We visited an integrator that supplies transport systems to makers of laboratory and semiconductor equipment, who build them into their own lines. They want a compact autonomous mobile robot that drives under a rack, lifts it, carries it and sets it down. They would take 100 a year.

A rack and its load weigh up to 150 kg, with the centre of mass up to 150 mm above the rack's underside and up to 80 mm ahead of or behind its middle. The underside is 490 mm above the floor. It has four flat landing plates, 70 mm across, on a rectangle of 380 mm (along the travel) by 280 mm, and 480 mm between its legs. It must come up by at least 20 mm, within 4 s.

Aisles are narrow: at most 650 mm long and 450 mm wide, turning on the spot within 700 mm. The goods lifts limit the robot to 100 kg. It travels at 1.5 m/s, works six hours on a charge, and recharges itself within 1.5 hours at their floor docks, which have two flat contacts 52 mm apart and 14 mm high. It has to roll over floor joints 2 mm high without losing its drive.

The rooms are ISO class 6 and are wiped with isopropanol. The frame must drain static to the floor through less than 100 megohm. People walk in the same aisles, so ISO 3691-4 applies, with detection all round and an emergency stop at each end.

The integrator also builds its own top modules. These sit 300 mm above the floor on four M8 screws, 150 mm along by 280 mm across, and two 8 mm dowels 300 mm apart on the centreline. The lifting part must come off there too. Their navigation controller, 153 x 160 x 46 mm, goes inside.

Cost aim: 15,000 euros to build, without that controller, and no more than 20,000 euros of tooling in all. Processes and suppliers are open.

# The design

I allow 90 kg for the robot, so the laden machine is 240 kg, or 2,354 N on the floor. Accelerating at 0.5 m/s² takes 120 N, and rolling at 2 percent another 47 N. On 180 mm wheels that is 167 × 0.09 / 2 = 7.5 N m each, and 1.5 m/s is 160 rpm.

**Turning inside its own length**

The two driven wheels go halfway along. At one end they would let me use fewer castors, but the far corners would then sweep a circle of about a metre, against the 700 mm allowed. The plan becomes a circle of 590 mm cut by two flats 400 mm apart. The unlatched stop buttons stand 3.5 mm outside that circle, so it really turns in 598 mm.

With driven wheels in the middle and castors at the corners, a rigid frame can hang its driven wheels over a floor joint. Springs on the driven wheels would cure that, but they push equally hard with or without a rack. A laden brake stop at 1.1 m/s² needs 264 N, which at a friction of 0.6 means 440 N on the treads. That would take half of the empty robot's 883 N off its castors.

So each side gets a rocker of 20 mm steel plate, with the driven wheel at one end and a rear castor at the other. The rockers swing on a cross axle 125 mm behind the wheels. Driving forwards, the castor touches the floor 102 mm behind the axle, so the wheel takes 102 / 227 = 45 percent of the axle's load, whatever that load is. With the rocker's own weight this gives the driven wheels about 30 percent of the laden weight, and about 25 in reverse. Each rocker swings 3 degrees either way; a 2 mm joint asks for less than 1.

The front stands on two bought sprung castors, preloaded to 450 N, which is each one's laden share. Empty, they rest on their stops, so on a twisted floor one of them may hang. The driven wheels still keep the floor.

The axle is ground 25 mm stainless bar with 20 mm journals. Load, wheel overhang and a side push together give about 50 N m at the 19.4 mm relief. 50,000 / 717 mm³ is 70 MPa, and 303 stainless yields at 190 or more. With a notch factor of 2.5 at the relief it is 175, under a fatigue strength of about 240.

**Two motors on one line**

Between the rockers' inner faces there are 240 mm. A usual long motor with its gearbox does not fit twice, and a right-angle drive adds backlash and cost. I take flat brushless gearmotors, 20:1, with brake and encoder: 52 + 38 + 18 + 9 = 117 mm each, which leaves 6 mm between them. They are rated 8 N m and peak at 20. The 0.6 N m brakes give 0.6 × 20 / 0.09 = 133 N per wheel, or 1.1 m/s² together.

The wheel does not hang on the gearbox. Its own hollow shaft runs in two 6005 bearings in a turned aluminium housing. The tread is polyurethane moulded onto an aluminium hub, since it must neither mark the floor nor shed.

**Lifting on four plates**

There are 190 mm between the module joint and the rack. A scissor lift would fit, but with its arms at 10 degrees when lowered it needs 1,471 / tan 10° = 8.3 kN, and its many joints shed wear. Four separate actuators would need four drives and something to keep them level. I use four Tr16 x 4 screws, one under each landing plate, joined by one toothed belt to one worm gearmotor. That serves the cost aim as well.

With the plungers the load is 1,500 N. At a friction of 0.3 in the polymer nuts the screws take 4.3 N m, and wipers and bearings 0.5 more; the motor gives 6. The pads rest at 477 mm, 13 below the rack, and rise 40 at 13 mm/s. During assembly each plunger is run onto its lower stop with the belt slack, so the pads are level within one tooth: 4 / 30 = 0.13 mm. Lead over circumference is 4 / (π × 14) = 0.09, so the screws hold by themselves above about that friction, and the worm helps.

Each plunger runs in two dry bushes under a wiper. Screws and belt stay under a hood.

**Plates and bent sheet instead of moulds**

Moulds for covers of this size would use up the tooling money at once. Shells, fascias and the hood's wall are therefore 3 mm ABS, cut flat by laser, bent hot over forms, bonded and painted. Only treads and lift pads need moulds.

The frame is 10 mm steel plate, cut by laser, screwed and dowelled. A welded frame would need machining after welding. Aluminium would save mass that the 100 kg limit doesn't ask for, and weight low down helps against tipping. Round parts are turned. The lift's plates are 8 mm aluminium, since the module has to be handled.

The battery, 25.6 V and 40 Ah, sits between the uprights over the motors. One scanner sees 270 degrees, so there are two, at opposite ends, looking out through a slot between 134 and 173 mm. The navigation controller hangs on a tray in front, and safety controller and radio on one behind. A safety controller drops motor torque and closes the brakes. There is no fan to stir up dust; the drivers heat the plates they sit on.

Two sprung conical copper pads ride up onto the dock's contacts. At their free height of 10 mm they are the lowest points of the robot apart from its wheels.

Cables run in four hooks along the sides and in grommets through the plates, with a loop at each rocker. Two places are tight: the battery's leads pass about 2 mm under the hatch's rim, and the charging socket's lead about 3 mm behind the left wheel guard's edge. A chafed battery lead can start a fire, so the rim's lower edge is rounded to 2 mm around the front, and the guards' edges are brushed round before bending. Woven polyester sleeves, 0.5 mm thick, go over the leads there before the battery is connected, and still leave about 1.5 and 2.5 mm. The leads have to be tied carefully all the same.

Assembly goes upwards: end plates and uprights, axle, rockers with their drives, electrics, top plate, noses with scanners, battery, then the finished lift on four M8 screws. The shells slide on last from both ends, with four screws each from below. Wheels come off once the shells are off. The battery leaves through a hatch only after shells, hood and lift, which I accept for a pack that charges in place.

**Check against the brief**

- Load of 150 kg: met by calculation. The worst case is braking in reverse with the load 80 mm back and 150 mm above the raised pads. About the axle it pulls 150 × (1.1 × 0.597 − 9.81 × 0.045) = 32 N m backwards, and the frame, about 75 kg, holds 77. The margin is thin elsewhere: more than 145 kg on the two rear pads alone would lift the front.
- Rack: met. It rises 27 mm clear, or about 24 in front when the load sits 80 mm ahead and the front castors give, and the full stroke takes 3.1 s, against 20 mm within 4 s. The legs leave 40 mm on each side. The 55 mm pads must meet the plates within 7.5 mm, which the navigation has yet to show. Holding under vibration is to be tested.
- Size and turning: met, 590 × 400 mm of 650 × 450, within 598 mm of 700. Mass: about 90 kg of 100, but that is an allowance, to be added up piece by piece before release.
- Speed: met by the drives, 3,200 / 20 = 160 rpm or 1.5 m/s; the stopping fields may hold it lower in some aisles.
- Six hours: 1,024 Wh last 7.6 hours at an estimated 135 W; to be tested.
- Recharging: 40 Ah at 35 A is 1.14 hours, but the taper at the end and the robot's own draw add to that, so 1.5 isn't shown. The docks' current has to be asked, and a full charge timed. The pads match the docks, 52 mm apart and pressed up by 4 of their 8 mm.
- Joints of 2 mm: met when rolling. From standstill against a joint it can stick: with the load 80 mm ahead the front castors need about 470 N, and at a friction of 0.6 the treads grip with less than 330, so it needs a short run-up, for which the navigation controller must still be set to back off 200 mm first. Over at least 150 mm, as the castors swing round, it gains 240 × 0.5 × 0.15 = 18 J, and raising the front castors' 1,280 N by 2 mm takes 2.6.
- Braking at 1.1 m/s² needs a friction of about 0.45 with the load centred, and nearly 0.6 with it 80 mm ahead; a freshly wiped floor is to be tested. Grip is that short, so the scanners' stopping fields must be set from the longest stop measured there, and speed cut where they don't fit the aisle.
- Static: met for the frame, through antistatic castors of 10 megohm at most, against 100. Polymer bushes insulate the rockers, which drain through their own castors. The plungers also run in polymer, and their path to ground is to be tested.
- ISO class 6 and isopropanol on the painted ABS: to be tested.
- ISO 3691-4: to be assessed. The two scanners look out on every side, but the shells hide a triangle beside each drive wheel that reaches about 190 mm out. So detection all round is missed, and a turning robot can catch a leg there: each side needs a safety-rated sensor that covers the triangle and stops the robot, but not for the rack's legs as it drives under, its type and place still to be worked out. A stop at each end is there.
- Module joint: screws and dowels sit as asked, 300 mm up, but the module socket stands 1.5 mm above that. It must be sunk into the top plate, unless the integrator's modules leave room there, which we have to ask. Navigation controller: met, with 9 mm free above it.
- Cost and tooling: not costed; prices at 100 a year have to be set against the 15,000 and 20,000 euros before release. Bent covers, laser-cut plates, bought drives and the single lift motor serve them.

**Blind sides and long stops**

The model that follows still has blind sides, and stopping fields and speed cuts aren't programmed, as they wait for the stops measured on a wiped floor. Sensors and fields must be there before the robot goes among people.

design.py (build123d, millimetres) builds the pieces and their assembly, and ends with product, the parts list, where each made piece names the folder of its shop programs. Its other words: bodies: what moves as one, the first standing still; joins: how the copies of a body hold; joints: a tree, each at 0 in the pose drawn; stops: copies that meet at the end of a range; couples: gears, screws, belts and cables; rolls: how it runs on the floor; springs: their two ends; cables: drawn only; order: each copy with the way it comes from, and how far; show: about six seconds of the product at work; along: threaded on before the wire is fixed; carries: the load of its use; yearly: how many are made in a year; spec: the ratings, loads, sizes and flows of such a product; drives: what moves each axis; tools: tool points with their payload. Part 1 of 4:

FILE: design.py
"""Compact cleanroom mobile robot with an articulated chassis and a four-post lift module. x is forward, y left, z up."""

import math
from functools import cache

from build123d import *


# ---------------------------------------------------------------- skin
LENGTH, WIDTH, BASE_H = 590, 400, 300  # the plan is a circle of the length, cut by two flats
CORNER_R = 30
WALL = 3  # ABS sheet of shells, fascias and hood
INSET = 4.5  # blue covers and plates, behind the white skin
SEAM = 2
SKIRT_Z, SHELL_TOP_Z, HOOD_Z, DECK_Z = 20, 298.5, 301, 413
WINDOW_X, WINDOW_Z0, WINDOW_Z1, WINDOW_R = 111, 113, 236, 8
DISPLAY_W, DISPLAY_H, DISPLAY_Z = 29, 15, 100
SILL_Z, SLOT_Z0, SLOT_Z1, FASCIA_TOP_Z = 109, 134, 173, 245
SILL_EDGE = 0.8
BLUE_X = 100  # the blue covers begin behind the shell
SILL_RIM, SOFFIT_T, SOFFIT_SLEEVE_D, SOFFIT_PLAY, DECK_T = 4, 6, 7, 0.5, 5
WAIST_X, WAIST_Y, WAIST_ANGLE, WAIST_LEG = 177.5, 68, 28, 144  # back wall of the scanner slot
HORN_W, HORN_H, HORN_R, HORN_ALONG = 46, 31, 8, 90
CONTROL_Z = 205
LENS_X, LENS_L, LENS_H = 176, 35, 15
INDICATOR_PITCH, INDICATOR_D = 13, 8
STOP_ANGLE, BUTTON_SPREAD, BUTTON_D = 20, 7, 16
CUP_D, CUP_BORE = 42, 39
CUP_DEEP, CUP_FLOOR, CUP_W, CUP_TENON = 10, 3, 46, (20, 5, 6)  # a latched head still stands 4 out of the fascia
SOCKET_X, SOCKET_D = 130, 20
PORT_ANGLE, PORT_D = -15, 24
HOOD_BUTTON_ANGLE, HOOD_BUTTON_Z = 13, (346, 371)
PANEL_PLAY = 0.3
POST_X, POST_Y, POST_D, POST_TOP_Z, PAD_D, PAD_H = 190, 140, 75, 465, 55, 12
DECK_POST_HOLE, DECK_EYE = 78, 15
RAIL_L, RAIL_W, RAIL_H, RAIL_PITCH, RAIL_Y, SKIRT_RAIL_X = 120, 16, 12, 90, 188, 142  # bonded inside the hood and the shells' skirts
FORK_MOUTH, FORK_L, FORK_T, FORK_ARM_L, FORK_ARM_W, FORK_BARB, SHELL_PIN_X = 10, 60, 10, 26, 4, 0.7, 22
ANTENNA, ANTENNA_ANGLE = (40, 20, 4), -32  # behind each fascia, at opposite corners
LENS_FLANGE, LENS_POCKET, LENS_SCREW_X = (54, 24, 8), (34, 14, 5), 22

# ---------------------------------------------------------------- frame
PLATE_T = 10
END_Z, END_X, END_INSET = 114, 92, 10
TOP_Z = BASE_H - PLATE_T
UPRIGHT_Y, UPRIGHT_X, UPRIGHT_NECK_X = 108, 140, 120
UPRIGHT_MID = UPRIGHT_Y + PLATE_T / 2
ARCH_R, EAR_X0, EAR_X1, EAR_Z = 48, 50, 88, 94  # room for the gearbox, and at each side of it an ear for cables
LEAD_HOLES = [(-68, 120), (68, 114)]  # x and z of the grommets in the ears
FOOT_SCREW_X, FOOT_DOWEL_X, HEAD_SCREW_X, HEAD_DOWEL_X, LEDGE_SCREW_X = (112, 134), 123, (-100, -45, 45, 100), 72, 132
DOWEL_D, DOWEL_L = 6, 20
LAND_X, LAND_RELIEF, ROCKER_LAND_X = 102, 2, -76  # only the lands of the plates' edges are milled
HOLD_D = 8  # the steel plates are screwed down through these holes for milling
END_HOLD, UPRIGHT_HOLD = [(120, 0), (215, 160), (215, -160)], [(-80, 140), (80, 140), (-85, 268), (71, 266)]
UNIT_Z, UNIT_PITCH, UNIT_FOOT = 225, 60, 3  # drivers, contactors, fuse blocks and converter on the uprights
CONTACTOR_X, RAIL_FUSE_X, DRIVER_X = (90, 52), (21, -5), -62
FUSE_X, FUSE_Z = 90, 153  # ahead of the wheels, behind the front shell: the battery's fuses on the left, its breaker on the right
RELAY_Z, RELAY_PITCH = 165, 44
CABLE_X, CABLE_Y, CABLE_HOLE = 152, 58, 20
HOOK_X, HOOK_Z, HOOK_W, HOOK_REACH, HOOK_BACK, HOOK_LIP, HOOK_SCREW_Z = 112, 262, 14, 70, 25, 16, 280
CLIP_Z, CLIP_T, CLIP_ARM, CLIP_OFF = 165, 1.2, 8, 15
CLIP_AT = {7: (-63, 1), 4: (-76, -1)}  # for the leads of motor and encoder: x, and the way to the screw
PAN_T, PILLAR_L, PAN_WELL, PAN_MOUTH, SHELL_SCREW_HOLE = 1.5, 90, 120, 64, 5
PAN_TOP_Z = END_Z - PILLAR_L
BATTERY = (200, 200, 135)
TRAY_T, TRAY_X, TRAY_Y, TRAY_TAB, TRAY_LIP, TRAY_LEG = 2, 112, 106, 88, 20, 22  # it stands on the end plates, 2 clear of each upright
BULKHEAD_H, BULKHEAD_UNIT_Z, BULKHEAD_PITCH = 84, 190, 45  # the tray's front wall carries the charging diode, contactor and fuse
STRAP_W, STRAP_L, STRAP_T = 50, 240, 3  # it lies on the uprights, in the top plate's hatch
FOAM, FOAM_Y = (40, 30, 12), 80
BATTERY_FOOT_HOLE, HATCH_PLAY, HATCH_EDGE = 9.5, 2, 2
BATTERY_Z = END_Z + PLATE_T + TRAY_LEG
TRAY_Z, FOAM_FITTED = BATTERY_Z - TRAY_T, TOP_Z - BATTERY_Z - BATTERY[2]
SHELF_X0, SHELF_X1, SHELF_Y, SHELF_T, SHELF_LIP, HANGER_L = 110, 266, 102, 2, 14, 55
SHELF_TOP_Z = TOP_Z - HANGER_L
SCANNER_X, SCANNER_BACK_X, SCANNER_L, SCANNER_W, SCANNER_Z, SCANNER_H, SCANNER_TOP_Z = 229, 179, 103, 102, 34, 152, 133
SCANNER_HEAD_D, SCANNER_NECK_D = 94, 66
BRACKET_T, BRACKET_W, BRACKET_Z, BRACKET_X = 3, 90, 58, 148
CHARGE_X, CHARGE_BLOCK, CHARGE_PAD_Y, CHARGE_TRAVEL = 122, (40, 118, 50), 26, 8
CHARGE_PAD_D, CHARGE_PAD_H, CHARGE_SOLE_D, CHARGE_RIM, CHARGE_STEM_D, CHARGE_STUD_L = 40, 6, 10, 1, 10, 10  # a cone of 18 degrees rides onto the dock's contact
SPRING_D, SPRING_WIRE, SPRING_FITTED, SPRING_FREE = 15, 1.2, 22, 32
IO_BOARD, IO_BOARD_X, IO_BOARD_EDGE, LAMP_BOARD, BOARD_T = (70, 110), 227, 4.5, (54, 38), 1.6
LAMP_PLUG_X = 5.5
IO_PLUGS = {"J1": (0, 45), "J2": (-28, 30), "J3": (-28, 2), "J4": (-28, -26), "J5": (-28, -12), "J6": (28, 27), "J7": (28, 9), "J8": (28, -9), "J9": (28, -27), "J10": (0, -47), "J11": (-28, 16)}

# ---------------------------------------------------------------- rockers and drives
WHEEL_D, WHEEL_W, WHEEL_Y = 180, 40, 150  # y of the wheel's inner face
AXLE_Z = WHEEL_D / 2
RIM_D, RIM_BORE, WEB_T, WHEEL_PCD, SPIGOT_D = 166, 146, 12, 44, 30
TREAD_SIDE_D, TREAD_LIP_D, TREAD_SIDE_T, TREAD_CROWN = 140, 156, 5, 0.4  # the tread wraps both shoulders of the rim
GUARD_R, GUARD_T, GUARD_OFF, GUARD_W, GUARD_TAB, GUARD_HUB_R, GUARD_TABS = 100, 2, 25, 48, 38, 52, (45, 90, 135)  # the tyre rises 8 at most
# The frame stands on two sprung front castors and on the pivot of two rockers, each with a drive wheel and a rear castor. The drive wheels
# bear 30 percent of the laden weight, and 25 in reverse. The front stays down with 145 kg on the two rear pads alone, and in a brake stop
# (1.1 m/s2) with 150 kg standing 200 above the raised pads and up to 100 ahead of or behind their middle
PIVOT_X, PIVOT_Z, PIVOT_D, PIVOT_RANGE = -125, 70, 20, 3
PIVOT_BAR_D, PIVOT_FLAT, BUSH_OD, BUSH_FLANGE_T, THRUST_WASHER, END_PLAY = 25, 0.5, 23, 1.5, (20.1, 36, 1.5), 0.3
BLOCK_L, BLOCK_T, BLOCK_Y, BLOCK_Z, BLOCK_SCREW_Y, BLOCK_PITCH = 45, 25, 92, 48, 100, 22  # the pivot blocks, under the rear end plate
AXLE_CAP_D, AXLE_CAP_T, AXLE_TAP_DEEP = 32, 4.5, 14
ROCKER_Y, ROCKER_T, ROCKER_HUB_R = 120, 20, 46
ROCKER_NOSE_X, ROCKER_TAIL_X, ROCKER_TAIL_Z, ROCKER_BELLY_Z = -170, 122, 95, 46
ARM_T, ARM_OUTER_Y, ARM_SCREW_X, ARM_DOWEL_X = 10, 146, (-84, -148, -162), -104
BUFFER_X, ARM_BUFFER_X, BUFFER_D, BUFFER_H = 112, 190, 20, 6  # over the rocker's tail, and over its castor; each gives 3 before steel meets steel
CASTOR_X, CASTOR_Y, CASTOR_H, CASTOR_D, CASTOR_W, CASTOR_TRAIL, CASTOR_PLATE, CASTOR_PITCH, CASTOR_T = 205, 109, 94, 65, 22, 22, 60, 48, 3
DRIVE_RATIO, DRIVE_PCD, GEAR_FLANGE_D, GEAR_PILOT_D, GEAR_SHAFT_D = 20, 70, 80, 40, 14
GEAR_L, MOTOR_D, MOTOR_L, BRAKE_L, ENCODER_L = 52, 90, 38, 18, 9
WHEEL_BEARING = (25, 47, 12)  # 6005
JOURNAL_OVER, SEAT_UNDER = 0.01, 0.02  # k5 on the shafts and N7 in aluminium
# Along the axle from the rocker's inner face:
BEARING_AT, SPACER_L, SEAL_AT, HOUSING_END, SHAFT_START, SHAFT_FLANGE_AT = 5, 8, 40.5, 47.5, 2, 48.5
HOUSING_D, HOUSING_FLANGE_D, HOUSING_FLANGE_T, SHAFT_FLANGE_D = 56, 84, 8, 58
OUTER_BEARING_AT = BEARING_AT + WHEEL_BEARING[2] + SPACER_L
SHOULDER_AT = OUTER_BEARING_AT + WHEEL_BEARING[2]
WEB_AT = WHEEL_Y + WHEEL_W - WEB_T - ROCKER_Y
KEY_W, KEY_SUNK, KEYWAY_TO, DRIVE_KEY_L, DRIVE_KEY_Z = 5, 3, 9.3, 20, 15  # DIN 6885 on a shaft of 14

# ---------------------------------------------------------------- lift
STROKE, OVERRUN, LEAD, SCREW_D = 40, 2, 4, 16  # Tr16 x 4
MODULE_T, UPPER_Z, SEAT_DEEP, UPPER_R = 8, 345, 2, 45
FLOOR_TOP_Z, UPPER_TOP_Z = BASE_H + MODULE_T, UPPER_Z + MODULE_T
SLEEVE_Z = UPPER_TOP_Z - SEAT_DEEP
SLEEVE_FOOT_D, SLEEVE_STEP_Z, SLEEVE_BORE, SLEEVE_PCD, GUIDE_L, WIPER_H, LIP_H = 80, 405, 60, 70, 20, 4, 2
GUIDE_Z = POST_TOP_Z - LIP_H - WIPER_H - 2 * GUIDE_L
KEY_Z, KEY_D, KEY_L, KEY_SEAT_R = 360, 12, 10.5, 26.7
PLUNGER_Z, STOP_BORE = SLEEVE_Z + OVERRUN, 44  # the plunger's foot lands on the floor of the sleeve's seat
SPACER_SINK, END_WASHER_D, END_WASHER_T = 2.5, 15, 2.8
NUT_Z, NUT_FLANGE_D, NUT_FLANGE_T, NUT_D, NUT_L, NUT_PCD, PLUNGER_ROOF_Z = 366, 42, 6, 26, 32, 34, 449
CUP_Z, SCREW_BEARING_Z, SCREW_THREAD_Z, SCREW_TOP_Z = 301, 303.5, 357, 441
SCREW_BEARING = (10, 30, 14)  # 3200
CUP_OD, CUP_FLANGE_D, CUP_FLANGE_T, CUP_PCD, CUP_TOP_Z = 42, 62, 5, 52, 321.5
BELT_Z, BELT_W, BELT_PITCH, BELT_LAND, BELT_BACK, TEETH = 332.5, 15, 5, 0.6, 1.2, 30  # HTD 5M
PULLEY_R = TEETH * BELT_PITCH / (2 * math.pi)
PULLEY_BORE, PULLEY_W, PULLEY_HUB_L, PULLEY_HUB_D, PULLEY_FLANGE_D, PULLEY_KEY_UP = 14, 20, 8, 30, 52, 6
IDLER_X, IDLER_Y, IDLER_D, IDLER_SLOT = -140, 45, 32, 12
LIFT_MOTOR_X, LIFT_PILOT_D, LIFT_DRIVER_X = -POST_X, 36, 100
DISC_D, DISC_T, STUD_L = 48, 4, 13
SENSOR_BLOCK, SENSOR_BLOCK_R, SENSOR_PITCH = (12, 30, 54), 58, 17
PLUG_AT, PLUG_ACCESS, MODULE_DOWEL_X, MODULE_DOWEL_D, PLATE_DOWEL_L = (24, -140), 32, 150, 8, 55
SPACER_H, PROP_H, DECK_BUFFER = UPPER_Z - FLOOR_TOP_Z, 45, (16, 10)

# ---------------------------------------------------------------- screw sizes
PITCH = {3: 0.5, 4: 0.7, 5: 0.8, 6: 1, 8: 1.25}
CLEAR = {3: 3.4, 4: 4.5, 5: 5.5, 6: 6.6, 8: 9}
COUNTERBORE = {4: (8, 5.5), 5: (10, 5.4), 6: (11, 6.4)}
CAP_HEAD = {3: (5.5, 2.5), 4: (7, 3), 5: (8.5, 4), 6: (10, 5), 8: (13, 6)}  # ISO 4762: diameter, key
BUTTON_HEAD = {4: (7.6, 2.2, 2.5), 5: (9.5, 2.75, 3)}  # ISO 7380: diameter, height, key
HEXAGON_HEAD = {4: (7, 2.8), 5: (8, 3.5)}  # ISO 4017: across flats, height
SUNK_HEAD = {4: 9, 6: 13.4}  # ISO 10642
CLINCH_HOLE, STANDOFF_HOLE, LEG_HOLE, INSERT_HOLE = 5.4, 4.2, 7.1, 5

UP, DOWN = (0, 0, 1), (0, 0, -1)
STAND, HANG = (Align.CENTER, Align.CENTER, Align.MIN), (Align.CENTER, Align.CENTER, Align.MAX)
SIDES = (1, -1)
CUT = Mode.SUBTRACT


# ================================================================ patterns
def pair(x, y):
    return [(x, y), (x, -y)]


def four(x, y, about=(0, 0)):
    return [(about[0] + i * x, about[1] + j * y) for i in SIDES for j in SIDES]


def ring(pcd, count, first=0, about=(0, 0)):
    turns = [math.radians(first + k * 360 / count) for k in range(count)]
    return [(about[0] + pcd / 2 * math.cos(a), about[1] + pcd / 2 * math.sin(a)) for a in turns]


def at(point, axis=UP, across=None):
    """A place with its z along the axis."""
    return Plane(origin=point, x_dir=across or ((0, 1, 0) if abs(axis[0]) > 0.9 else (1, 0, 0)), z_dir=axis).location


def level(points, z, axis=UP):
    return [at((x, y, z), axis) for x, y in points]


def on_end(angle, z, inset=0.0):
    """A place on the round end of the skin, looking outward."""
    c, s, r = math.cos(math.radians(angle)), math.sin(math.radians(angle)), LENGTH / 2 - inset
    return at((r * c, r * s, z), (c, s, 0), (-s, c, 0))


def on_side(x, y, z):
    """A place on a flat side, looking outward."""
    side = math.copysign(1, y)
    return at((x, y, z), (0, side, 0), (-side, 0, 0))


POSTS = four(POST_X, POST_Y)
CASTOR_HOLES = four(CASTOR_PITCH / 2, CASTOR_PITCH / 2)
CASTOR_SCREWS = [(CASTOR_X + x, side * CASTOR_Y + y) for side in SIDES for x, y in CASTOR_HOLES]
FOOT_SCREWS = [p for x in FOOT_SCREW_X for p in pair(x, UPRIGHT_MID)]
FOOT_DOWELS = pair(FOOT_DOWEL_X, UPRIGHT_MID)
HEAD_SCREWS = [p for x in HEAD_SCREW_X for p in pair(x, UPRIGHT_MID)]
HEAD_DOWELS = pair(HEAD_DOWEL_X, UPRIGHT_MID)
LEDGE_SCREWS = pair(LEDGE_SCREW_X, UPRIGHT_MID)
ROCKER_MID = ROCKER_Y + ROCKER_T / 2
BUFFER_TAPS = pair(BUFFER_X, ROCKER_MID) + pair(ARM_BUFFER_X, CASTOR_Y)
BUFFERS = pair(BUFFER_X, ROCKER_MID) + pair(-ARM_BUFFER_X, CASTOR_Y)
BLOCK_SCREW_X = [PIVOT_X + k * BLOCK_PITCH / 2 for k in SIDES]
BLOCK_SCREWS, BLOCK_DOWELS = [p for x in BLOCK_SCREW_X for p in pair(-x, BLOCK_SCREW_Y)], pair(-PIVOT_X, BLOCK_SCREW_Y)  # in an end plate's own frame
ARM_SCREWS, ARM_DOWEL = [(x, ROCKER_MID) for x in ARM_SCREW_X], [(ARM_DOWEL_X, ROCKER_MID)]
ARM_CASTOR_SCREWS = [(x - CASTOR_X, y + CASTOR_Y) for x, y in CASTOR_HOLES]
BRACKET_SCREWS = pair(158, 30)
SCANNER_SCREWS = four(35, 14, (0, 82))  # y, z on the scanner's back
SILL_SCREWS = pair(150, 172) + pair(260, 82)
END_PILLARS, MID_PILLARS = pair(105, 168) + pair(178, 174) + pair(265, 62), pair(105, 68)
PILLARS = END_PILLARS + MID_PILLARS + [(-x, y) for x, y in END_PILLARS]
RAIL_HOLES = [(k * RAIL_PITCH / 2, 0) for k in SIDES]
HOOD_SCREWS = four(RAIL_PITCH / 2, RAIL_Y)
SHELL_PINS, SKIRT_RAILS = four(SHELL_PIN_X, RAIL_Y), four(SKIRT_RAIL_X, RAIL_Y)
SHELL_SCREWS = [(x + u, y) for x, y in SKIRT_RAILS for u, _ in RAIL_HOLES]
CHARGE_SCREWS = four(13, 53)
BATTERY_SCREWS = four(80, 80)
HANGERS = pair(125, 89) + pair(246, 89)
CONTROLLER_AT, SAFETY_AT, RADIO_AT = (189, 0), (149, -30), (149, 55)
CONTROLLER_SCREWS, SAFETY_SCREWS, RADIO_SCREWS = four(60, 60), pair(0, 36), [(-24, 0), (24, 0)]
IO_BOARD_SCREWS = four(IO_BOARD[0] / 2 - IO_BOARD_EDGE, IO_BOARD[1] / 2 - IO_BOARD_EDGE)
UNIT_SCREWS = pair(0, UNIT_PITCH / 2)
FUSE_SCREWS = [(k * UNIT_PITCH / 2, 0) for k in SIDES]
GUARD_SCREWS = [(k * 32, 54) for k in SIDES]  # from the wheel's axis
RELAY_SCREWS = [(k * RELAY_PITCH / 2, 0) for k in SIDES]
HOOK_SCREWS = [(k * HOOK_X, HOOK_SCREW_Z) for k in SIDES]
CLIP_SCREWS = [(x + way * (d / 2 + CLIP_ARM), CLIP_Z) for d, (x, way) in CLIP_AT.items()]
UPRIGHT_TAPS = [(x, UNIT_Z + y) for x in (*CONTACTOR_X, *RAIL_FUSE_X, DRIVER_X) for _, y in UNIT_SCREWS] + [(FUSE_X + x, FUSE_Z) for x, _ in FUSE_SCREWS] + [(x, RELAY_Z) for x, _ in RELAY_SCREWS]
UPRIGHT_TAPS += HOOK_SCREWS + CLIP_SCREWS + [(x, AXLE_Z + z) for x, z in GUARD_SCREWS]
TOP_HOLD = four(200, 40)
TRAY_SCREWS, STRAP_SCREWS = pair(100, 45), pair(0, UPRIGHT_MID)
TRAY_LEGS = TRAY_SCREWS + [(-x, -y) for x, y in TRAY_SCREWS]
BULKHEAD_SCREWS = [(k * BULKHEAD_PITCH, BULKHEAD_UNIT_Z + z) for k in (-1, 0, 1) for _, z in UNIT_SCREWS]  # y, z
DRIVE_SCREWS = ring(DRIVE_PCD, 4, 45)
WHEEL_SCREWS = ring(WHEEL_PCD, 6, 30)
MODULE_SCREWS = four(75, 140)
MODULE_DOWELS = [(k * MODULE_DOWEL_X, 0) for k in SIDES]
SPACERS = four(125, 130) + pair(190, 70) + pair(-208, 70)
PLATE_DOWELS = [(120, -100), (-120, 100)]  # set the guides of the upper plate over the screws of the floor
DECK_PROPS = pair(0, 42) + four(100, 72) + pair(-175, 66) + pair(-38, 138) + [(205, 0)]
LIFTING_TAPS = four(100, 150)  # M8, for eye bolts when the hood is off
CUP_SCREWS = ring(CUP_PCD, 3)
NUT_SCREWS = ring(NUT_PCD, 3, 60)
SLEEVE_SCREWS = ring(SLEEVE_PCD, 4, 45)  # in a post's own frame, whose x points along its key
FLOOR_CUP_SCREWS = [(x + u, y + v) for x, y in POSTS for u, v in CUP_SCREWS]
UPPER_SLEEVE_SCREWS = [p for post in POSTS for p in ring(SLEEVE_PCD, 4, 0, post)]
LIFT_MOTOR_SCREWS = four(25, 41)
IDLERS = pair(IDLER_X, IDLER_Y)
POST_PLACES = [Location((x, y, 0), (0, 0, math.degrees(math.atan2(-y / POST_Y, -x / POST_X)))) for x, y in POSTS]
SENSOR_SCREWS = [tuple((POST_PLACES[0] * Pos(SENSOR_BLOCK_R, k * SENSOR_PITCH / 2)).position)[:2] for k in SIDES]
INDICATOR_ANGLES = [math.degrees((k - 1.5) * INDICATOR_PITCH / (LENGTH / 2 - INSET)) for k in range(4)]
BUTTON_ANGLES = [STOP_ANGLE - BUTTON_SPREAD, STOP_ANGLE + BUTTON_SPREAD]
FRONT_CONTROLS = [(a, INDICATOR_D) for a in INDICATOR_ANGLES] + [(a, BUTTON_D) for a in BUTTON_ANGLES] + [(STOP_ANGLE, CUP_D)]
REAR_CONTROLS = [(PORT_ANGLE, PORT_D), (STOP_ANGLE, CUP_D)]


def shifted(points, by):
    return [(x + by[0], y + by[1]) for x, y in points]


FRONT_SHELF_HOLES = {CLEAR[4]: shifted(CONTROLLER_SCREWS, CONTROLLER_AT)}
REAR_SHELF_HOLES = {CLEAR[4]: shifted(SAFETY_SCREWS, SAFETY_AT) + shifted(RADIO_SCREWS, RADIO_AT), STANDOFF_HOLE: shifted(IO_BOARD_SCREWS, (IO_BOARD_X, 0))}


# ================================================================ shared sketches and features
@cache
def plan(inset=0.0, beyond=None):
    """The robot's outline from above; with beyond, only what lies ahead of that x."""
    with BuildSketch() as outline:
        Circle(LENGTH / 2 - inset)
        Rectangle(2 * LENGTH, WIDTH - 2 * inset, mode=Mode.INTERSECT)
        fillet(outline.vertices(), CORNER_R - inset)
        if beyond is not None:
            with Locations((beyond, 0)):
                Rectangle(LENGTH, LENGTH, align=(Align.MIN, Align.CENTER), mode=Mode.INTERSECT)
    return outline.sketch


def band(inset, beyond=None):
    """One wall thickness along the outline."""
    return plan(inset, beyond) - plan(inset + WALL)


@cache
def scanner_plan(play=0.0):
    with BuildSketch() as outline:
        with Locations((SCANNER_BACK_X + SCANNER_L / 2, 0)):
            Rectangle(SCANNER_L + 2 * play, SCANNER_W + 2 * play)
        fillet(outline.vertices().group_by(Axis.X)[-1], 35 + play)
        fillet(outline.vertices().group_by(Axis.X)[0], 8 + play)
    return outline.sketch


@cache
def waist_room(ledge_x):
    """What sill and soffit leave free for uprights and cables."""
    half = [(0, WIDTH / 2), (BLUE_X, WIDTH / 2), (BLUE_X, 185), (ledge_x, 124), (ledge_x, 90), (166, 68)]
    with BuildSketch() as room:
        Polygon(*[(x, -y) for x, y in half], *half[::-1], align=None)
        fillet([v for v in room.vertices() if v.X > BLUE_X], 8)
    return room.sketch


def contour(start, lands, inside=False, edge=0.5):
    """(diameter, z) along a turned piece; each land is (diameter, z where it ends), and corners that stand out are chamfered."""
    points, way = [], 1 if inside else -1
    for k, (d, end) in enumerate(lands):
        first, last = (d > 0 and (not 0 <= j < len(lands) or (lands[j][0] - d) * way >= 3 * edge) for j in (k - 1, k + 1))
        points += [(d + 2 * edge * way, start), (d, start + edge)] if first else [(d, start)]
        points += [(d, end - edge), (d + 2 * edge * way, end)] if last else [(d, end)]
        start = end
    return points


def half_section(outside, inside=None):
    """The sketch that is revolved about z."""
    points = outside + (inside or [(0, outside[0][1]), (0, outside[-1][1])])[::-1]
    return Face(Wire.make_polygon([(d / 2, 0, z) for d, z in points]))


def tube(bore, outside, z0, z1):
    return half_section([(outside, z0), (outside, z1)], [(bore, z0), (bore, z1)])


def groove(bottom, z, width, mouth):
    """Section of a turned groove that begins at z."""
    return tube(min(bottom, mouth), max(bottom, mouth), z, z + width)


@cache
def tapped(d, depth):
    """A blind tapped hole that goes down from z = 0, with its pilot three pitches deeper."""
    with BuildPart() as hole:
        Cylinder(d / 2, depth, align=HANG)
        Cylinder((d - PITCH[d]) / 2, depth + round(3 * PITCH[d], 1), align=HANG)
    return hole.part


def drill(*patterns):
    """Through holes in the piece that is being built; each pattern is (diameter, points)."""
    for d, points in patterns:
        add([Solid.make_cylinder(d / 2, 2 * LENGTH, Plane((x, y, -LENGTH))) for x, y in points], mode=CUT)


def folded(points, t):
    """Section of a bent sheet along its outer corners, turning left at each; the inside radius is one thickness."""
    corners = [Vector(*p) for p in points]
    normals = [(b - a).normalized().rotate(Axis.Z, 90) for a, b in zip(corners, corners[1:])]
    inner = [p + (a + b) * (t / (1 + a.dot(b))) for p, a, b in zip(corners, normals[:1] + normals, normals + normals[-1:])]
    face = Face(Wire.make_polygon(corners + inner[::-1]))
    for row, radius in ((inner, t), (corners, 2 * t)):
        face = face.fillet_2d(radius, [v for v in face.vertices() if any((Vector(v) - p).length < 1e-6 for p in row[1:-1])])
    return face


# ================================================================ covers
@cache
def make_half_shell():
    with BuildPart() as shell:
        extrude(Pos(Z=SKIRT_Z) * band(0, SEAM / 2), SHELL_TOP_Z - SKIRT_Z, dir=UP)
        with BuildSketch(Plane.XZ):
            with Locations((WINDOW_X, WINDOW_Z0)):
                RectangleRounded(LENGTH / 2, WINDOW_Z1 - WINDOW_Z0, WINDOW_R, align=Align.MIN)
        extrude(amount=WIDTH, both=True, mode=CUT)
        with BuildSketch(Plane(on_end(0, DISPLAY_Z))):
            RectangleRounded(DISPLAY_W, DISPLAY_H, 1)
        extrude(amount=2 * WALL, both=True, mode=CUT)
    return shell.part


@cache
def make_cover_rail():
    with BuildPart() as rail:
        with Locations((0, WIDTH / 2 - WALL - RAIL_W / 2 - RAIL_Y)):
            Box(RAIL_L, RAIL_W, RAIL_H, align=STAND)
        drill((INSERT_HOLE, RAIL_HOLES))
    return rail.part


@cache
def make_shell_fork():
    """Slides onto a pin and locates the top of a shell; its barb, with 9 N, only keeps it there until the screws are in."""
    slot, outer = DOWEL_D / 2 + 0.2, WIDTH / 2 - WALL - RAIL_Y
    barb = DOWEL_D - slot - FORK_BARB
    with BuildPart() as fork:
        with BuildSketch():
            with Locations((-FORK_MOUTH, outer)):
                Rectangle(FORK_L, outer + slot + FORK_ARM_W, align=(Align.MIN, Align.MAX))
            Polygon((-FORK_MOUTH, -slot - 1.5), (-2.6, -barb), (-1.1, -slot), (FORK_ARM_L, -slot), (FORK_ARM_L, 2 - slot), (0, 2 - slot), (0, slot), (-6, slot), (-FORK_MOUTH, slot + 2), align=None, mode=CUT)
            Circle(slot, mode=CUT)
        extrude(amount=FORK_T)
    return fork.part


SILL_BACK_X, SOFFIT_BACK_X, INSERT_DEEP = UPRIGHT_X + 2, UPRIGHT_NECK_X + 3, 7


@cache
def sill_outline():
    return plan(INSET, BLUE_X) - waist_room(SILL_BACK_X) - scanner_plan(1)


@cache
def make_sill():
    seat = END_Z + PLATE_T - SILL_Z
    with BuildPart() as sill:
        extrude(sill_outline(), SLOT_Z0 - SILL_Z, dir=UP)
        chamfer(sill.faces().sort_by(Axis.Z)[-1].outer_wire().edges(), SILL_EDGE)
        extrude(plan(INSET + SILL_RIM), seat, dir=UP, mode=CUT)
        with Locations(*[(x, y, seat) for x, y in SILL_SCREWS]):
            Cylinder(INSERT_HOLE / 2, INSERT_DEEP, align=STAND, mode=CUT)
    return sill.part


WAIST_WAY = Vector(-math.sin(math.radians(WAIST_ANGLE)), math.cos(math.radians(WAIST_ANGLE)))
HORN_PLACE = at(Vector(WAIST_X, WAIST_Y, (SLOT_Z0 + SLOT_Z1) / 2) + WAIST_WAY * HORN_ALONG, (WAIST_WAY.Y, -WAIST_WAY.X, 0), WAIST_WAY)


@cache
def make_rear_waist_wall():
    tip = Vector(WAIST_X, WAIST_Y) + WAIST_WAY * WAIST_LEG
    with BuildPart() as wall:
        extrude(Pos(Z=SLOT_Z0) * folded([(tip.X, -tip.Y), (WAIST_X, -WAIST_Y), (WAIST_X, WAIST_Y), (tip.X, tip.Y)], WALL), SLOT_Z1 - SLOT_Z0, dir=UP)
    return wall.part


@cache
def make_front_waist_wall():
    with BuildPart() as wall:
        add(make_rear_waist_wall())
        with BuildSketch(Plane(HORN_PLACE)):
            RectangleRounded(HORN_W + PANEL_PLAY, HORN_H + PANEL_PLAY, HORN_R)
        extrude(amount=2 * WALL, both=True, mode=CUT)
    return wall.part


@cache
def make_soffit():
    with BuildPart() as soffit:
        extrude(plan(INSET + WALL, BLUE_X) - waist_room(SOFFIT_BACK_X), SOFFIT_T, dir=UP)
        drill((SCANNER_HEAD_D + 4, [(SCANNER_X, 0)]))
        with BuildSketch():  # open slots, which slide under the washers on the uprights
            with Locations(*shifted(LEDGE_SCREWS, (-10, 0))):
                SlotCenterToCenter(20, SOFFIT_SLEEVE_D + 0.6)
            with Locations(Rot(Z=STOP_ANGLE) * Pos(LENGTH / 2 - INSET - CUP_DEEP - CUP_FLOOR + CUP_TENON[2] / 2, 0)):  # for the tenon of the stop button's cup
                Rectangle(CUP_TENON[2] + PANEL_PLAY, CUP_TENON[0] + PANEL_PLAY)
        extrude(amount=SOFFIT_T, mode=CUT)
    return soffit.part


def fascia(controls, socket):
    with BuildPart() as cover:
        extrude(Pos(Z=SLOT_Z1) * band(INSET, BLUE_X), FASCIA_TOP_Z - SLOT_Z1, dir=UP)
        with BuildSketch(Plane.XZ):
            with Locations((LENS_X, CONTROL_Z)):
                SlotOverall(LENS_L + PANEL_PLAY, LENS_H + PANEL_PLAY)
        extrude(amount=WIDTH, both=True, mode=CUT)
        for angle, d in controls:
            with Locations(on_end(angle, CONTROL_Z, INSET)):
                Cylinder((d + PANEL_PLAY) / 2, 4 * WALL, mode=CUT)
        if socket:
            with Locations(on_side(SOCKET_X, WIDTH / 2 - INSET, CONTROL_Z)):
                Cylinder((SOCKET_D + PANEL_PLAY) / 2, 4 * WALL, mode=CUT)
    return cover.part


@cache
def make_front_fascia():
    return fascia(FRONT_CONTROLS, socket=True)


@cache
def make_rear_fascia():
    return fascia(REAR_CONTROLS, socket=False)


@cache
def make_stop_button_cup():
    """Its flange is solvent-welded to the fascia's bare back, and its tenon hands a blow on to the soffit."""
    back, half, radius = -CUP_DEEP - CUP_FLOOR, CONTROL_Z - SLOT_Z1 - SOFFIT_T, LENGTH / 2 - INSET
    with BuildPart() as cup:
        with BuildSketch(Plane.XZ):
            with Locations((0, -radius)):
                Circle(radius - WALL)
            with Locations((0, back)):
                Rectangle(CUP_W, -back, align=(Align.CENTER, Align.MIN), mode=Mode.INTERSECT)
        extrude(amount=half, both=True)
        rod(CUP_D, back, -0.8)
        with Locations((0, -half, back)):
            Box(*CUP_TENON, align=(Align.CENTER, Align.MAX, Align.MIN))
        CounterBoreHole((BUTTON_D + PANEL_PLAY) / 2, CUP_BORE / 2, CUP_DEEP)
    return cup.part


LENS_SCREWS = [(k * LENS_SCREW_X, 0) for k in SIDES]


@cache
def make_lens():
    with BuildPart() as lens:
        with BuildSketch():
            RectangleRounded(*LENS_FLANGE[:2], 3)
        extrude(amount=-LENS_FLANGE[2])
        with BuildSketch():
            SlotOverall(LENS_L, LENS_H)
        extrude(amount=WALL)
        with BuildSketch(Plane.XY.offset(-LENS_FLANGE[2])):  # room for the lamps
            RectangleRounded(*LENS_POCKET[:2], 4)
        extrude(amount=LENS_POCKET[2], mode=CUT)
        drill((3, LENS_SCREWS))
    return lens.part


@cache
def make_hood_wall():
    with BuildPart() as wall:
        extrude(Pos(Z=HOOD_Z) * band(0), DECK_Z - HOOD_Z, dir=UP)
        with Locations(*[on_end(HOOD_BUTTON_ANGLE, z) for z in HOOD_BUTTON_Z]):
            Cylinder((BUTTON_D + PANEL_PLAY) / 2, 4 * WALL, mode=CUT)
    return wall.part


@cache
def make_deck():
    with BuildPart() as deck:
        extrude(plan(WALL), DECK_T, dir=UP)
        drill((DECK_POST_HOLE, POSTS), (DECK_EYE, [(0, 0)]))
    return deck.part


# ================================================================ frame
@cache
def end_plate_outline():
    with BuildSketch() as outline:
        add(plan(END_INSET, END_X))
        with Locations((SCANNER_BACK_X - 2, 0)):
            RectangleRounded(2 * SCANNER_L, SCANNER_W + 6, 6, align=(Align.MIN, Align.CENTER), mode=CUT)
        with Locations(*pair(CABLE_X, CABLE_Y)):
            Circle(CABLE_HOLE / 2, mode=CUT)
        with Locations(*END_HOLD):
            Circle(HOLD_D / 2, mode=CUT)
    return outline.sketch


@cache
def make_end_plate():
    with BuildPart() as plate:
        extrude(end_plate_outline(), PLATE_T, dir=UP)
        with Locations(*level(FOOT_SCREWS, 0, DOWN)):
            CounterBoreHole(CLEAR[6] / 2, COUNTERBORE[6][0] / 2, COUNTERBORE[6][1])
        drill((DOWEL_D, FOOT_DOWELS + BLOCK_DOWELS), (6, CASTOR_SCREWS + BUFFER_TAPS), (5, BRACKET_SCREWS + END_PILLARS + MID_PILLARS))
        drill((CLEAR[4], SILL_SCREWS), (CLEAR[5], TRAY_SCREWS), (CLEAR[6], BLOCK_SCREWS))
    return plate.part


@cache
def upright_outline():
    """Seen from the side: x along the robot, y its height."""
    foot = END_Z + PLATE_T
    eased = foot + LAND_RELIEF
    half = [(EAR_X0, eased), (EAR_X0, EAR_Z), (EAR_X1, EAR_Z), (EAR_X1, eased),
            (LAND_X, eased), (LAND_X, foot), (UPRIGHT_X, foot), (UPRIGHT_X, SLOT_Z1), (UPRIGHT_NECK_X, SLOT_Z1), (UPRIGHT_NECK_X, TOP_Z)]
    with BuildSketch() as outline:
        Polygon(*half, *[(-x, y) for x, y in half[::-1]], align=None)
        fillet([v for v in outline.vertices() if v.Y < END_Z], 10)
        fillet([v for v in outline.vertices() if (round(abs(v.X)), round(v.Y)) in ((EAR_X0, eased), (EAR_X1, eased), (UPRIGHT_NECK_X, SLOT_Z1))], 4)
        with Locations(*LEAD_HOLES):
            Circle(CABLE_HOLE / 2, mode=CUT)
        with Locations((0, AXLE_Z)):
            Circle(ARCH_R, mode=CUT)
        with Locations(*UPRIGHT_HOLD):
            Circle(HOLD_D / 2, mode=CUT)
    return outline.sketch


EDGE_TAP_DEEP, EDGE_DOWEL_DEEP = 18, 12


def in_edge(xs, height, way, t):
    """Places on the upper (1) or lower (-1) edge of a plate that stands upright."""
    return [at((x, height, t / 2), (0, way, 0)) for x in xs]


UPRIGHT_EDGE_M6 = in_edge([k * x for x in FOOT_SCREW_X for k in SIDES], END_Z + PLATE_T, -1, PLATE_T) + in_edge(HEAD_SCREW_X, TOP_Z, 1, PLATE_T)
UPRIGHT_EDGE_M5 = in_edge([k * LEDGE_SCREW_X for k in SIDES], SLOT_Z1, 1, PLATE_T) + in_edge([0], TOP_Z, 1, PLATE_T)
UPRIGHT_EDGE_DOWELS = in_edge([k * FOOT_DOWEL_X for k in SIDES], END_Z + PLATE_T, -1, PLATE_T) + in_edge([HEAD_DOWEL_X], TOP_Z, 1, PLATE_T)


@cache
def dowel_hole():
    """Reamed to its depth, with the pilot a little deeper."""
    with BuildPart() as hole:
        Cylinder(DOWEL_D / 2, EDGE_DOWEL_DEEP, align=HANG)
        Cylinder(DOWEL_D / 2 - 0.1, EDGE_DOWEL_DEEP + 2, align=HANG)
    return hole.part


@cache
def make_upright():
    with BuildPart() as plate:
        extrude(upright_outline(), PLATE_T, dir=UP)
        drill((4, UPRIGHT_TAPS))
        for places, hole in ((UPRIGHT_EDGE_M6, tapped(6, EDGE_TAP_DEEP)), (UPRIGHT_EDGE_M5, tapped(5, EDGE_DOWEL_DEEP)), (UPRIGHT_EDGE_DOWELS, dowel_hole())):
            with Locations(*places):
                add(hole, mode=CUT)
    return plate.part


ALL_HANGERS = HANGERS + [(-x, -y) for x, y in HANGERS]
HOOD_SCREW_ACCESS = 9


@cache
def make_top_plate():
    with BuildPart() as plate:
        with BuildSketch():
            add(plan(INSET))
            RectangleRounded(BATTERY[0] + 2 * HATCH_PLAY, BATTERY[1] + 2 * HATCH_PLAY, 6, mode=CUT)  # battery and strap lift out through this hatch
            RectangleRounded(STRAP_W + 2 * HATCH_PLAY, STRAP_L + 2 * HATCH_PLAY, 4, mode=CUT)
            with Locations(*TOP_HOLD):
                Circle(HOLD_D / 2, mode=CUT)
        extrude(amount=PLATE_T)
        fillet(plate.edges().filter_by(Axis.Y).group_by(Axis.Z)[0].group_by(Axis.X)[-1], HATCH_EDGE)  # the battery's leads pass under this rim; the rounding runs on around its corners
        for d, points in ((6, HEAD_SCREWS), (5, ALL_HANGERS)):
            with Locations(*level(points, PLATE_T)):
                CounterBoreHole(CLEAR[d] / 2, COUNTERBORE[d][0] / 2, COUNTERBORE[d][1])
        drill((DOWEL_D, HEAD_DOWELS + SHELL_PINS), (8, MODULE_SCREWS), (MODULE_DOWEL_D, MODULE_DOWELS), (HOOD_SCREW_ACCESS, HOOD_SCREWS), (SOCKET_D + PANEL_PLAY, [PLUG_AT]))
    return plate.part


BLOCK_M6, BLOCK_DOWEL = (in_edge(xs, END_Z, 1, 2 * (BLOCK_SCREW_Y - BLOCK_Y)) for xs in (BLOCK_SCREW_X, [PIVOT_X]))
PIVOT_SET_SCREW, BLOCK_MID = in_edge([PIVOT_X], BLOCK_Z, -1, BLOCK_T), BLOCK_Y + BLOCK_T / 2


@cache
def make_pivot_block():
    """Seen from the side, with z outward. Its dowel sets the axle square to the frame, and the axle lines up the two bores."""
    with BuildPart() as block:
        with Locations((PIVOT_X, BLOCK_Z)):
            Box(BLOCK_L, END_Z - BLOCK_Z, BLOCK_T, align=(Align.CENTER, Align.MIN, Align.MIN))
        drill((PIVOT_BAR_D, [(PIVOT_X, PIVOT_Z)]))
        with Locations(*PIVOT_SET_SCREW):
            Hole(6 / 2, PIVOT_Z - BLOCK_Z)
        for places, hole in ((BLOCK_M6, tapped(6, EDGE_TAP_DEEP)), (BLOCK_DOWEL, dowel_hole())):
            with Locations(*places):
                add(hole, mode=CUT)
    return block.part


@cache
def make_scanner_bracket():
    with BuildPart() as bracket:
        extrude(Plane.XZ * folded([(SCANNER_BACK_X, BRACKET_Z), (SCANNER_BACK_X, END_Z), (BRACKET_X, END_Z)], BRACKET_T), BRACKET_W / 2, both=True)
        with BuildSketch(Plane.YZ.offset(SCANNER_BACK_X)):  # slots, to level the scan plane
            with Locations(*SCANNER_SCREWS):
                SlotCenterToCenter(2, CLEAR[5], rotation=90)
        extrude(amount=-BRACKET_T, mode=CUT)
        drill((CLEAR[5], BRACKET_SCREWS))
    return bracket.part


@cache
def make_battery_tray():
    with BuildPart() as tray:
        extrude(Plane.YZ * folded([(-TRAY_Y, TRAY_LIP), (-TRAY_Y, 0), (TRAY_Y, 0), (TRAY_Y, TRAY_LIP)], TRAY_T), TRAY_TAB, both=True)
        extrude(Plane.XZ * folded([(-TRAY_X, TRAY_LIP), (-TRAY_X, 0), (TRAY_X, 0), (TRAY_X, BULKHEAD_H)], TRAY_T), TRAY_TAB, both=True)
        with BuildSketch(Plane.YZ.offset(TRAY_X)):
            with Locations(*shifted(BULKHEAD_SCREWS, (0, -TRAY_Z))):
                Circle(CLINCH_HOLE / 2)
        extrude(amount=-TRAY_T, mode=CUT)
        drill((LEG_HOLE, TRAY_LEGS), (BATTERY_FOOT_HOLE, BATTERY_SCREWS))  # the heads of four screws in the battery's floor locate it here
    return tray.part


@cache
def make_battery_strap():
    with BuildPart() as strap:
        with BuildSketch():
            RectangleRounded(STRAP_W, STRAP_L, 4)
        extrude(amount=STRAP_T)
        drill((CLEAR[5], STRAP_SCREWS))
    return strap.part


@cache
def guard_wall():
    """The upper half of an octagon about the wheel's axis; it reaches down between the end plates."""
    flat = GUARD_R - GUARD_T
    corner, foot = flat * math.tan(math.pi / 8), END_Z - 4 - AXLE_Z
    half = [(END_X - 3, foot), (END_X - 3, corner), (flat, corner), (corner, flat)]
    with BuildSketch() as wall:
        Polygon(*half, *[(-x, y) for x, y in half[::-1]], align=None)
        Circle(GUARD_HUB_R, mode=CUT)
        fillet(wall.vertices().group_by(Axis.Y)[0], 4)
        with Locations(*GUARD_SCREWS):
            Circle(CLEAR[4] / 2, mode=CUT)
    return wall.sketch


@cache
def make_wheel_guard():
    """Parts the wheel from the leads behind it; its three tabs keep leads off the tyre, and its dirt off the units above. Its edges are brushed round before it is bent."""
    tab = Plane.XZ * folded([(GUARD_R - 2 * GUARD_T, 0), (GUARD_R + GUARD_T, 0), (GUARD_R + GUARD_T, GUARD_W)], GUARD_T)
    with BuildPart() as guard:
        extrude(guard_wall(), GUARD_T, dir=UP)
        for angle in GUARD_TABS:
            extrude(Rot(Z=angle) * tab, GUARD_TAB, both=True)
    return guard.part


@cache
def make_cable_hook():
    with BuildPart() as hook:
        extrude(Plane.YZ * folded([(0, HOOK_BACK), (0, 0), (HOOK_REACH, 0), (HOOK_REACH, HOOK_LIP)], TRAY_T), HOOK_W / 2, both=True)
        with BuildSketch(Plane.XZ):
            with Locations((0, HOOK_SCREW_Z - HOOK_Z)):
                Circle(CLEAR[4] / 2)
        extrude(amount=-TRAY_T, mode=CUT)
    return hook.part


def electronics_tray(holes):
    with BuildPart() as tray:
        extrude(Plane.YZ.offset(SHELF_X0) * folded([(-SHELF_Y, SHELF_LIP), (-SHELF_Y, 0), (SHELF_Y, 0), (SHELF_Y, SHELF_LIP)], SHELF_T), SHELF_X1 - SHELF_X0, dir=(1, 0, 0))
        drill((CLEAR[5], HANGERS), *holes.items())
    return tray.part


@cache
def make_front_tray():
    return electronics_tray(FRONT_SHELF_HOLES)


@cache
def make_rear_tray():
    return electronics_tray(REAR_SHELF_HOLES)


@cache
def make_belly_pan():
    with BuildPart() as pan:
        with BuildSketch():
            add(plan(INSET))
            with Locations(*pair(0, WIDTH / 2)):  # the drive wheels
                RectangleRounded(150, 2 * (WIDTH / 2 - WHEEL_Y + 6), 6, mode=CUT)
            with Locations(*[Location((x, y, 0), (0, 0, math.degrees(math.atan2(y, x)))) for x, y in four(CASTOR_X, CASTOR_Y)]):  # the castors' wells are open to the rim
                Circle(PAN_WELL / 2, mode=CUT)
                Rectangle(PAN_WELL, PAN_MOUTH, align=(Align.MIN, Align.CENTER), mode=CUT)
        extrude(amount=PAN_T)
        drill((CHARGE_PAD_D + 4, pair(CHARGE_X, CHARGE_PAD_Y)), (CLEAR[5], PILLARS), (SHELL_SCREW_HOLE, SHELL_SCREWS), (CLEAR[4], shifted(CHARGE_SCREWS, (CHARGE_X, 0))))
    return pan.part


SPRING_ROOM, CHARGE_BORE, CHARGE_TAP_DEEP = SPRING_D + 1, CHARGE_STEM_D + 0.2, 14


@cache
def make_charging_block():
    with BuildPart() as block:
        Box(*CHARGE_BLOCK, align=STAND)
        with Locations(*level(pair(0, CHARGE_PAD_Y), 0, DOWN)):
            CounterBoreHole(CHARGE_BORE / 2, SPRING_ROOM / 2, SPRING_FITTED - CHARGE_TRAVEL)
        with Locations(*level(CHARGE_SCREWS, 0, DOWN)):
            add(tapped(4, CHARGE_TAP_DEEP), mode=CUT)
    return block.part


CHARGE_STEM_L = CHARGE_TRAVEL + CHARGE_BLOCK[2]
CHARGE_PAD_BLANK = contour(-CHARGE_PAD_H, [(CHARGE_PAD_D, 0), (CHARGE_STEM_D, CHARGE_STEM_L), (6, CHARGE_STEM_L + CHARGE_STUD_L)])
CHARGE_PAD_OUT = [(CHARGE_SOLE_D, -CHARGE_PAD_H), (CHARGE_PAD_D, -CHARGE_RIM)] + CHARGE_PAD_BLANK[2:]

CHARGE_PAD_RELIEF = (4.4, CHARGE_STEM_L, 2)


@cache
def make_charging_pad():
    with BuildPart() as pad:
        revolve(half_section(CHARGE_PAD_OUT), Axis.Z)
        revolve(groove(*CHARGE_PAD_RELIEF, 7), Axis.Z, mode=CUT)
    return pad.part


@cache
def make_pad_spring():
    with BuildPart() as spring:
        revolve(tube(SPRING_D - 2 * SPRING_WIRE, SPRING_D, 0, SPRING_FITTED), Axis.Z)
    return spring.part


# ================================================================ rockers
@cache
def rocker_outline():
    """Seen from the side: x along the robot, y its height."""
    with BuildSketch() as outline:
        eased, pad_x = CASTOR_H - LAND_RELIEF, BUFFER_X - BUFFER_D / 2 - 4
        Polygon((ROCKER_NOSE_X, CASTOR_H), (ROCKER_NOSE_X, CASTOR_H - 22), (PIVOT_X - 20, ROCKER_BELLY_Z), (20, ROCKER_BELLY_Z), (ROCKER_TAIL_X, ROCKER_TAIL_Z - 20), (ROCKER_TAIL_X, ROCKER_TAIL_Z),
                (pad_x, ROCKER_TAIL_Z), (pad_x - 10, eased), (ROCKER_LAND_X, eased), (ROCKER_LAND_X, CASTOR_H), align=None)
        with Locations((0, AXLE_Z)):
            Circle(ROCKER_HUB_R)
        fillet([v for v in outline.vertices() if abs(v.X) < ROCKER_HUB_R + 1 and v.Y > AXLE_Z], 10)
    return outline.sketch


ROCKER_EDGE_M6, ROCKER_EDGE_DOWELS = in_edge(ARM_SCREW_X, CASTOR_H, 1, ROCKER_T), in_edge([ARM_DOWEL_X], CASTOR_H, 1, ROCKER_T)
ROCKER_TAP_DEEP = 14


@cache
def make_rocker():
    """Both sides are faced: its thickness sets the end play on the pivot, and how far the gearbox's pilot enters the housing."""
    with BuildPart() as rocker:
        extrude(rocker_outline(), ROCKER_T, dir=UP)
        drill((HOUSING_D, [(0, AXLE_Z)]), (BUSH_OD, [(PIVOT_X, PIVOT_Z)]), (CLEAR[6], shifted(DRIVE_SCREWS, (0, AXLE_Z))))
        for places, hole in ((ROCKER_EDGE_M6, tapped(6, ROCKER_TAP_DEEP)), (ROCKER_EDGE_DOWELS, dowel_hole())):
            with Locations(*places):
                add(hole, mode=CUT)
    return rocker.part


@cache
def make_castor_arm():
    """The left one; turned over, it is the right one."""
    tip, inner, neck = -CASTOR_X - CASTOR_PLATE / 2 - 1, CASTOR_Y - CASTOR_PLATE / 2 - 2, PIVOT_X - BLOCK_L / 2 - 3
    with BuildPart() as arm:
        with BuildSketch() as outline:
            Polygon((tip, inner), (neck - 8, inner), (neck, ROCKER_Y + 1), (ROCKER_LAND_X, ROCKER_Y + 1), (ROCKER_LAND_X, ARM_OUTER_Y), (tip, ARM_OUTER_Y), align=None)
            fillet(outline.vertices(), 4)
        extrude(amount=ARM_T)
        drill((CLEAR[6], ARM_SCREWS), (DOWEL_D, ARM_DOWEL), (6, ARM_CASTOR_SCREWS))
    return arm.part


THRUST_Y = ROCKER_Y + ROCKER_T
# Each rocker, with the flange of its bush and its thrust washer, lies between a shoulder of the axle and a cap.
PIVOT_SHOULDER, PIVOT_END, PIVOT_FLAT_L = ROCKER_Y - BUSH_FLANGE_T - END_PLAY / 3, THRUST_Y + THRUST_WASHER[2] + 2 * END_PLAY / 3, 8
PIVOT_OUT = contour(-PIVOT_END, [(PIVOT_D - 0.04, -PIVOT_SHOULDER), (PIVOT_BAR_D - 0.04, PIVOT_SHOULDER), (PIVOT_D - 0.04, PIVOT_END)])
PIVOT_RELIEFS = [(PIVOT_D - 0.6, z, 2) for z in (PIVOT_SHOULDER, -PIVOT_SHOULDER - 2)]


def disc_outline(d, thick):
    return contour(0, [(d, thick)], edge=0.3)[:-2] + [(d, thick)]


def countersink(d, thick):
    return [(SUNK_HEAD[d], 0), (CLEAR[d], (SUNK_HEAD[d] - CLEAR[d]) / 2), (CLEAR[d], thick)]


@cache
def make_axle_cap():
    """Holds a rocker on the axle against the wheel's side load."""
    with BuildPart() as cap:
        revolve(half_section(disc_outline(AXLE_CAP_D, AXLE_CAP_T), countersink(6, AXLE_CAP_T)), Axis.Z)
    return cap.part


@cache
def make_pivot_axle():
    with BuildPart() as axle:
        revolve(half_section(PIVOT_OUT), Axis.Z)
        for relief in PIVOT_RELIEFS:
            revolve(groove(*relief, PIVOT_D + 1), Axis.Z, mode=CUT)
        with Locations(at((0, 0, PIVOT_END), UP), at((0, 0, -PIVOT_END), DOWN)):
            add(tapped(6, AXLE_TAP_DEEP), mode=CUT)
        with Locations(*[(PIVOT_BAR_D / 2 - PIVOT_FLAT, 0, k * BLOCK_MID) for k in SIDES]):  # for the set screws, on the unloaded side
            Box(2, PIVOT_D, PIVOT_FLAT_L, align=(Align.MIN, Align.CENTER, Align.CENTER), mode=CUT)
    return axle.part


HOUSING_OUT = contour(0.5, [(HOUSING_D - 0.04, ROCKER_T), (HOUSING_FLANGE_D, ROCKER_T + HOUSING_FLANGE_T), (HOUSING_D + 2, HOUSING_END)])
HOUSING_IN = contour(0.5, [(GEAR_PILOT_D, BEARING_AT), (WHEEL_BEARING[1] - SEAT_UNDER, HOUSING_END)], True)
HOUSING_RELIEF, HOUSING_GROOVE = (HOUSING_D - 0.6, ROCKER_T - 2, 2), (49.5, SHOULDER_AT, 1.85)  # DIN 472, 47


@cache
def make_bearing_housing():
    with BuildPart() as housing:
        revolve(half_section(HOUSING_OUT, HOUSING_IN), Axis.Z)
        revolve(groove(*HOUSING_RELIEF, HOUSING_D + 1), Axis.Z, mode=CUT)
        revolve(groove(*HOUSING_GROOVE, GEAR_PILOT_D), Axis.Z, mode=CUT)
        drill((CLEAR[6], DRIVE_SCREWS))
    return housing.part


SHAFT_END, SOCKET_END = WEB_AT + 4, 30
SHAFT_OUT = contour(SHAFT_START, [(WHEEL_BEARING[0] + JOURNAL_OVER, SHOULDER_AT), (30, SHAFT_FLANGE_AT), (SHAFT_FLANGE_D, WEB_AT), (SPIGOT_D - 0.04, SHAFT_END)])
SHAFT_IN = contour(SHAFT_START, [(GEAR_SHAFT_D, SOCKET_END), (20, SHAFT_END)], True)
SHAFT_GROOVE = (23.9, BEARING_AT - 1.3, 1.3)  # DIN 471, 25


@cache
def make_wheel_shaft():
    with BuildPart() as shaft:
        revolve(half_section(SHAFT_OUT, SHAFT_IN), Axis.Z)
        revolve(groove(*SHAFT_GROOVE, 26), Axis.Z, mode=CUT)
        Box(KEYWAY_TO, KEY_W, SOCKET_END + 1, align=(Align.MIN, Align.CENTER, Align.MIN), mode=CUT)
        drill((6, WHEEL_SCREWS))
    return shaft.part


SPACER_OUT, SPACER_IN = contour(0, [(30, SPACER_L)], edge=0.3), contour(0, [(WHEEL_BEARING[0] + 0.1, SPACER_L)], True, 0.3)


@cache
def make_bearing_spacer():
    with BuildPart() as spacer:
        revolve(half_section(SPACER_OUT, SPACER_IN), Axis.Z)
    return spacer.part


RIM_END = WHEEL_W - TREAD_SIDE_T
HUB_OUT = [(TREAD_LIP_D, 0), (TREAD_LIP_D, TREAD_SIDE_T), *contour(TREAD_SIDE_T, [(RIM_D, RIM_END)], edge=1), (TREAD_SIDE_D, RIM_END), (TREAD_SIDE_D, WHEEL_W)]
HUB_IN = contour(0, [(RIM_BORE, WHEEL_W - WEB_T), (SPIGOT_D, WHEEL_W)], True, 0.8)


@cache
def make_wheel_hub():
    with BuildPart() as hub:
        revolve(half_section(HUB_OUT, HUB_IN), Axis.Z)
        with Locations(*level(WHEEL_SCREWS, WHEEL_W)):
            CounterBoreHole(CLEAR[6] / 2, COUNTERBORE[6][0] / 2, COUNTERBORE[6][1])
    return hub.part


@cache
def make_tread():
    with BuildPart() as tread:
        with BuildSketch(Plane.XZ) as section:
            with BuildLine():
                shoulder = WHEEL_D / 2 - TREAD_CROWN
                Polyline((shoulder, 0), *[(d / 2, z) for d, z in HUB_OUT], (shoulder, WHEEL_W))
                ThreePointArc((shoulder, WHEEL_W), (WHEEL_D / 2, WHEEL_W / 2), (shoulder, 0))
            make_face()
            fillet(section.vertices().group_by(Axis.X)[-1], 2)
        revolve(axis=Axis.Z)
    return tread.part


# ================================================================ lift
@cache
def make_module_floor():
    with BuildPart() as plate:
        extrude(plan(INSET), MODULE_T, dir=UP)
        drill((CUP_OD, POSTS), (4, FLOOR_CUP_SCREWS), (6, SPACERS), (CLEAR[8], MODULE_SCREWS), (MODULE_DOWEL_D + 0.1, MODULE_DOWELS), (MODULE_DOWEL_D, PLATE_DOWELS),
              (CLEAR[4], HOOD_SCREWS), (PLUG_ACCESS, [PLUG_AT]))
    return plate.part


SEAT_D, MODULE_SCREW_ACCESS, EYE_THREAD = SLEEVE_FOOT_D + 0.1, 18, 12


@cache
def upper_plate_outline():
    with BuildSketch() as outline:
        RectangleRounded(2 * (POST_X + UPPER_R), 2 * (POST_Y + UPPER_R), UPPER_R)
        with Locations(*pair(0, POST_Y + UPPER_R)):  # the hood's rails pass here
            RectangleRounded(RAIL_L + 30, 24, 8, mode=CUT)
        with Locations(*pair(0, 88)):
            RectangleRounded(150, 56, 12, mode=CUT)
        with Locations(*POSTS):
            Circle(STOP_BORE / 2, mode=CUT)
        with Locations(*MODULE_SCREWS):
            Circle(MODULE_SCREW_ACCESS / 2, mode=CUT)
        with Locations(PLUG_AT):
            Circle(PLUG_ACCESS / 2, mode=CUT)
        with Locations(*IDLERS):
            SlotCenterToCenter(IDLER_SLOT, CLEAR[8], mode=CUT)
    return outline.sketch
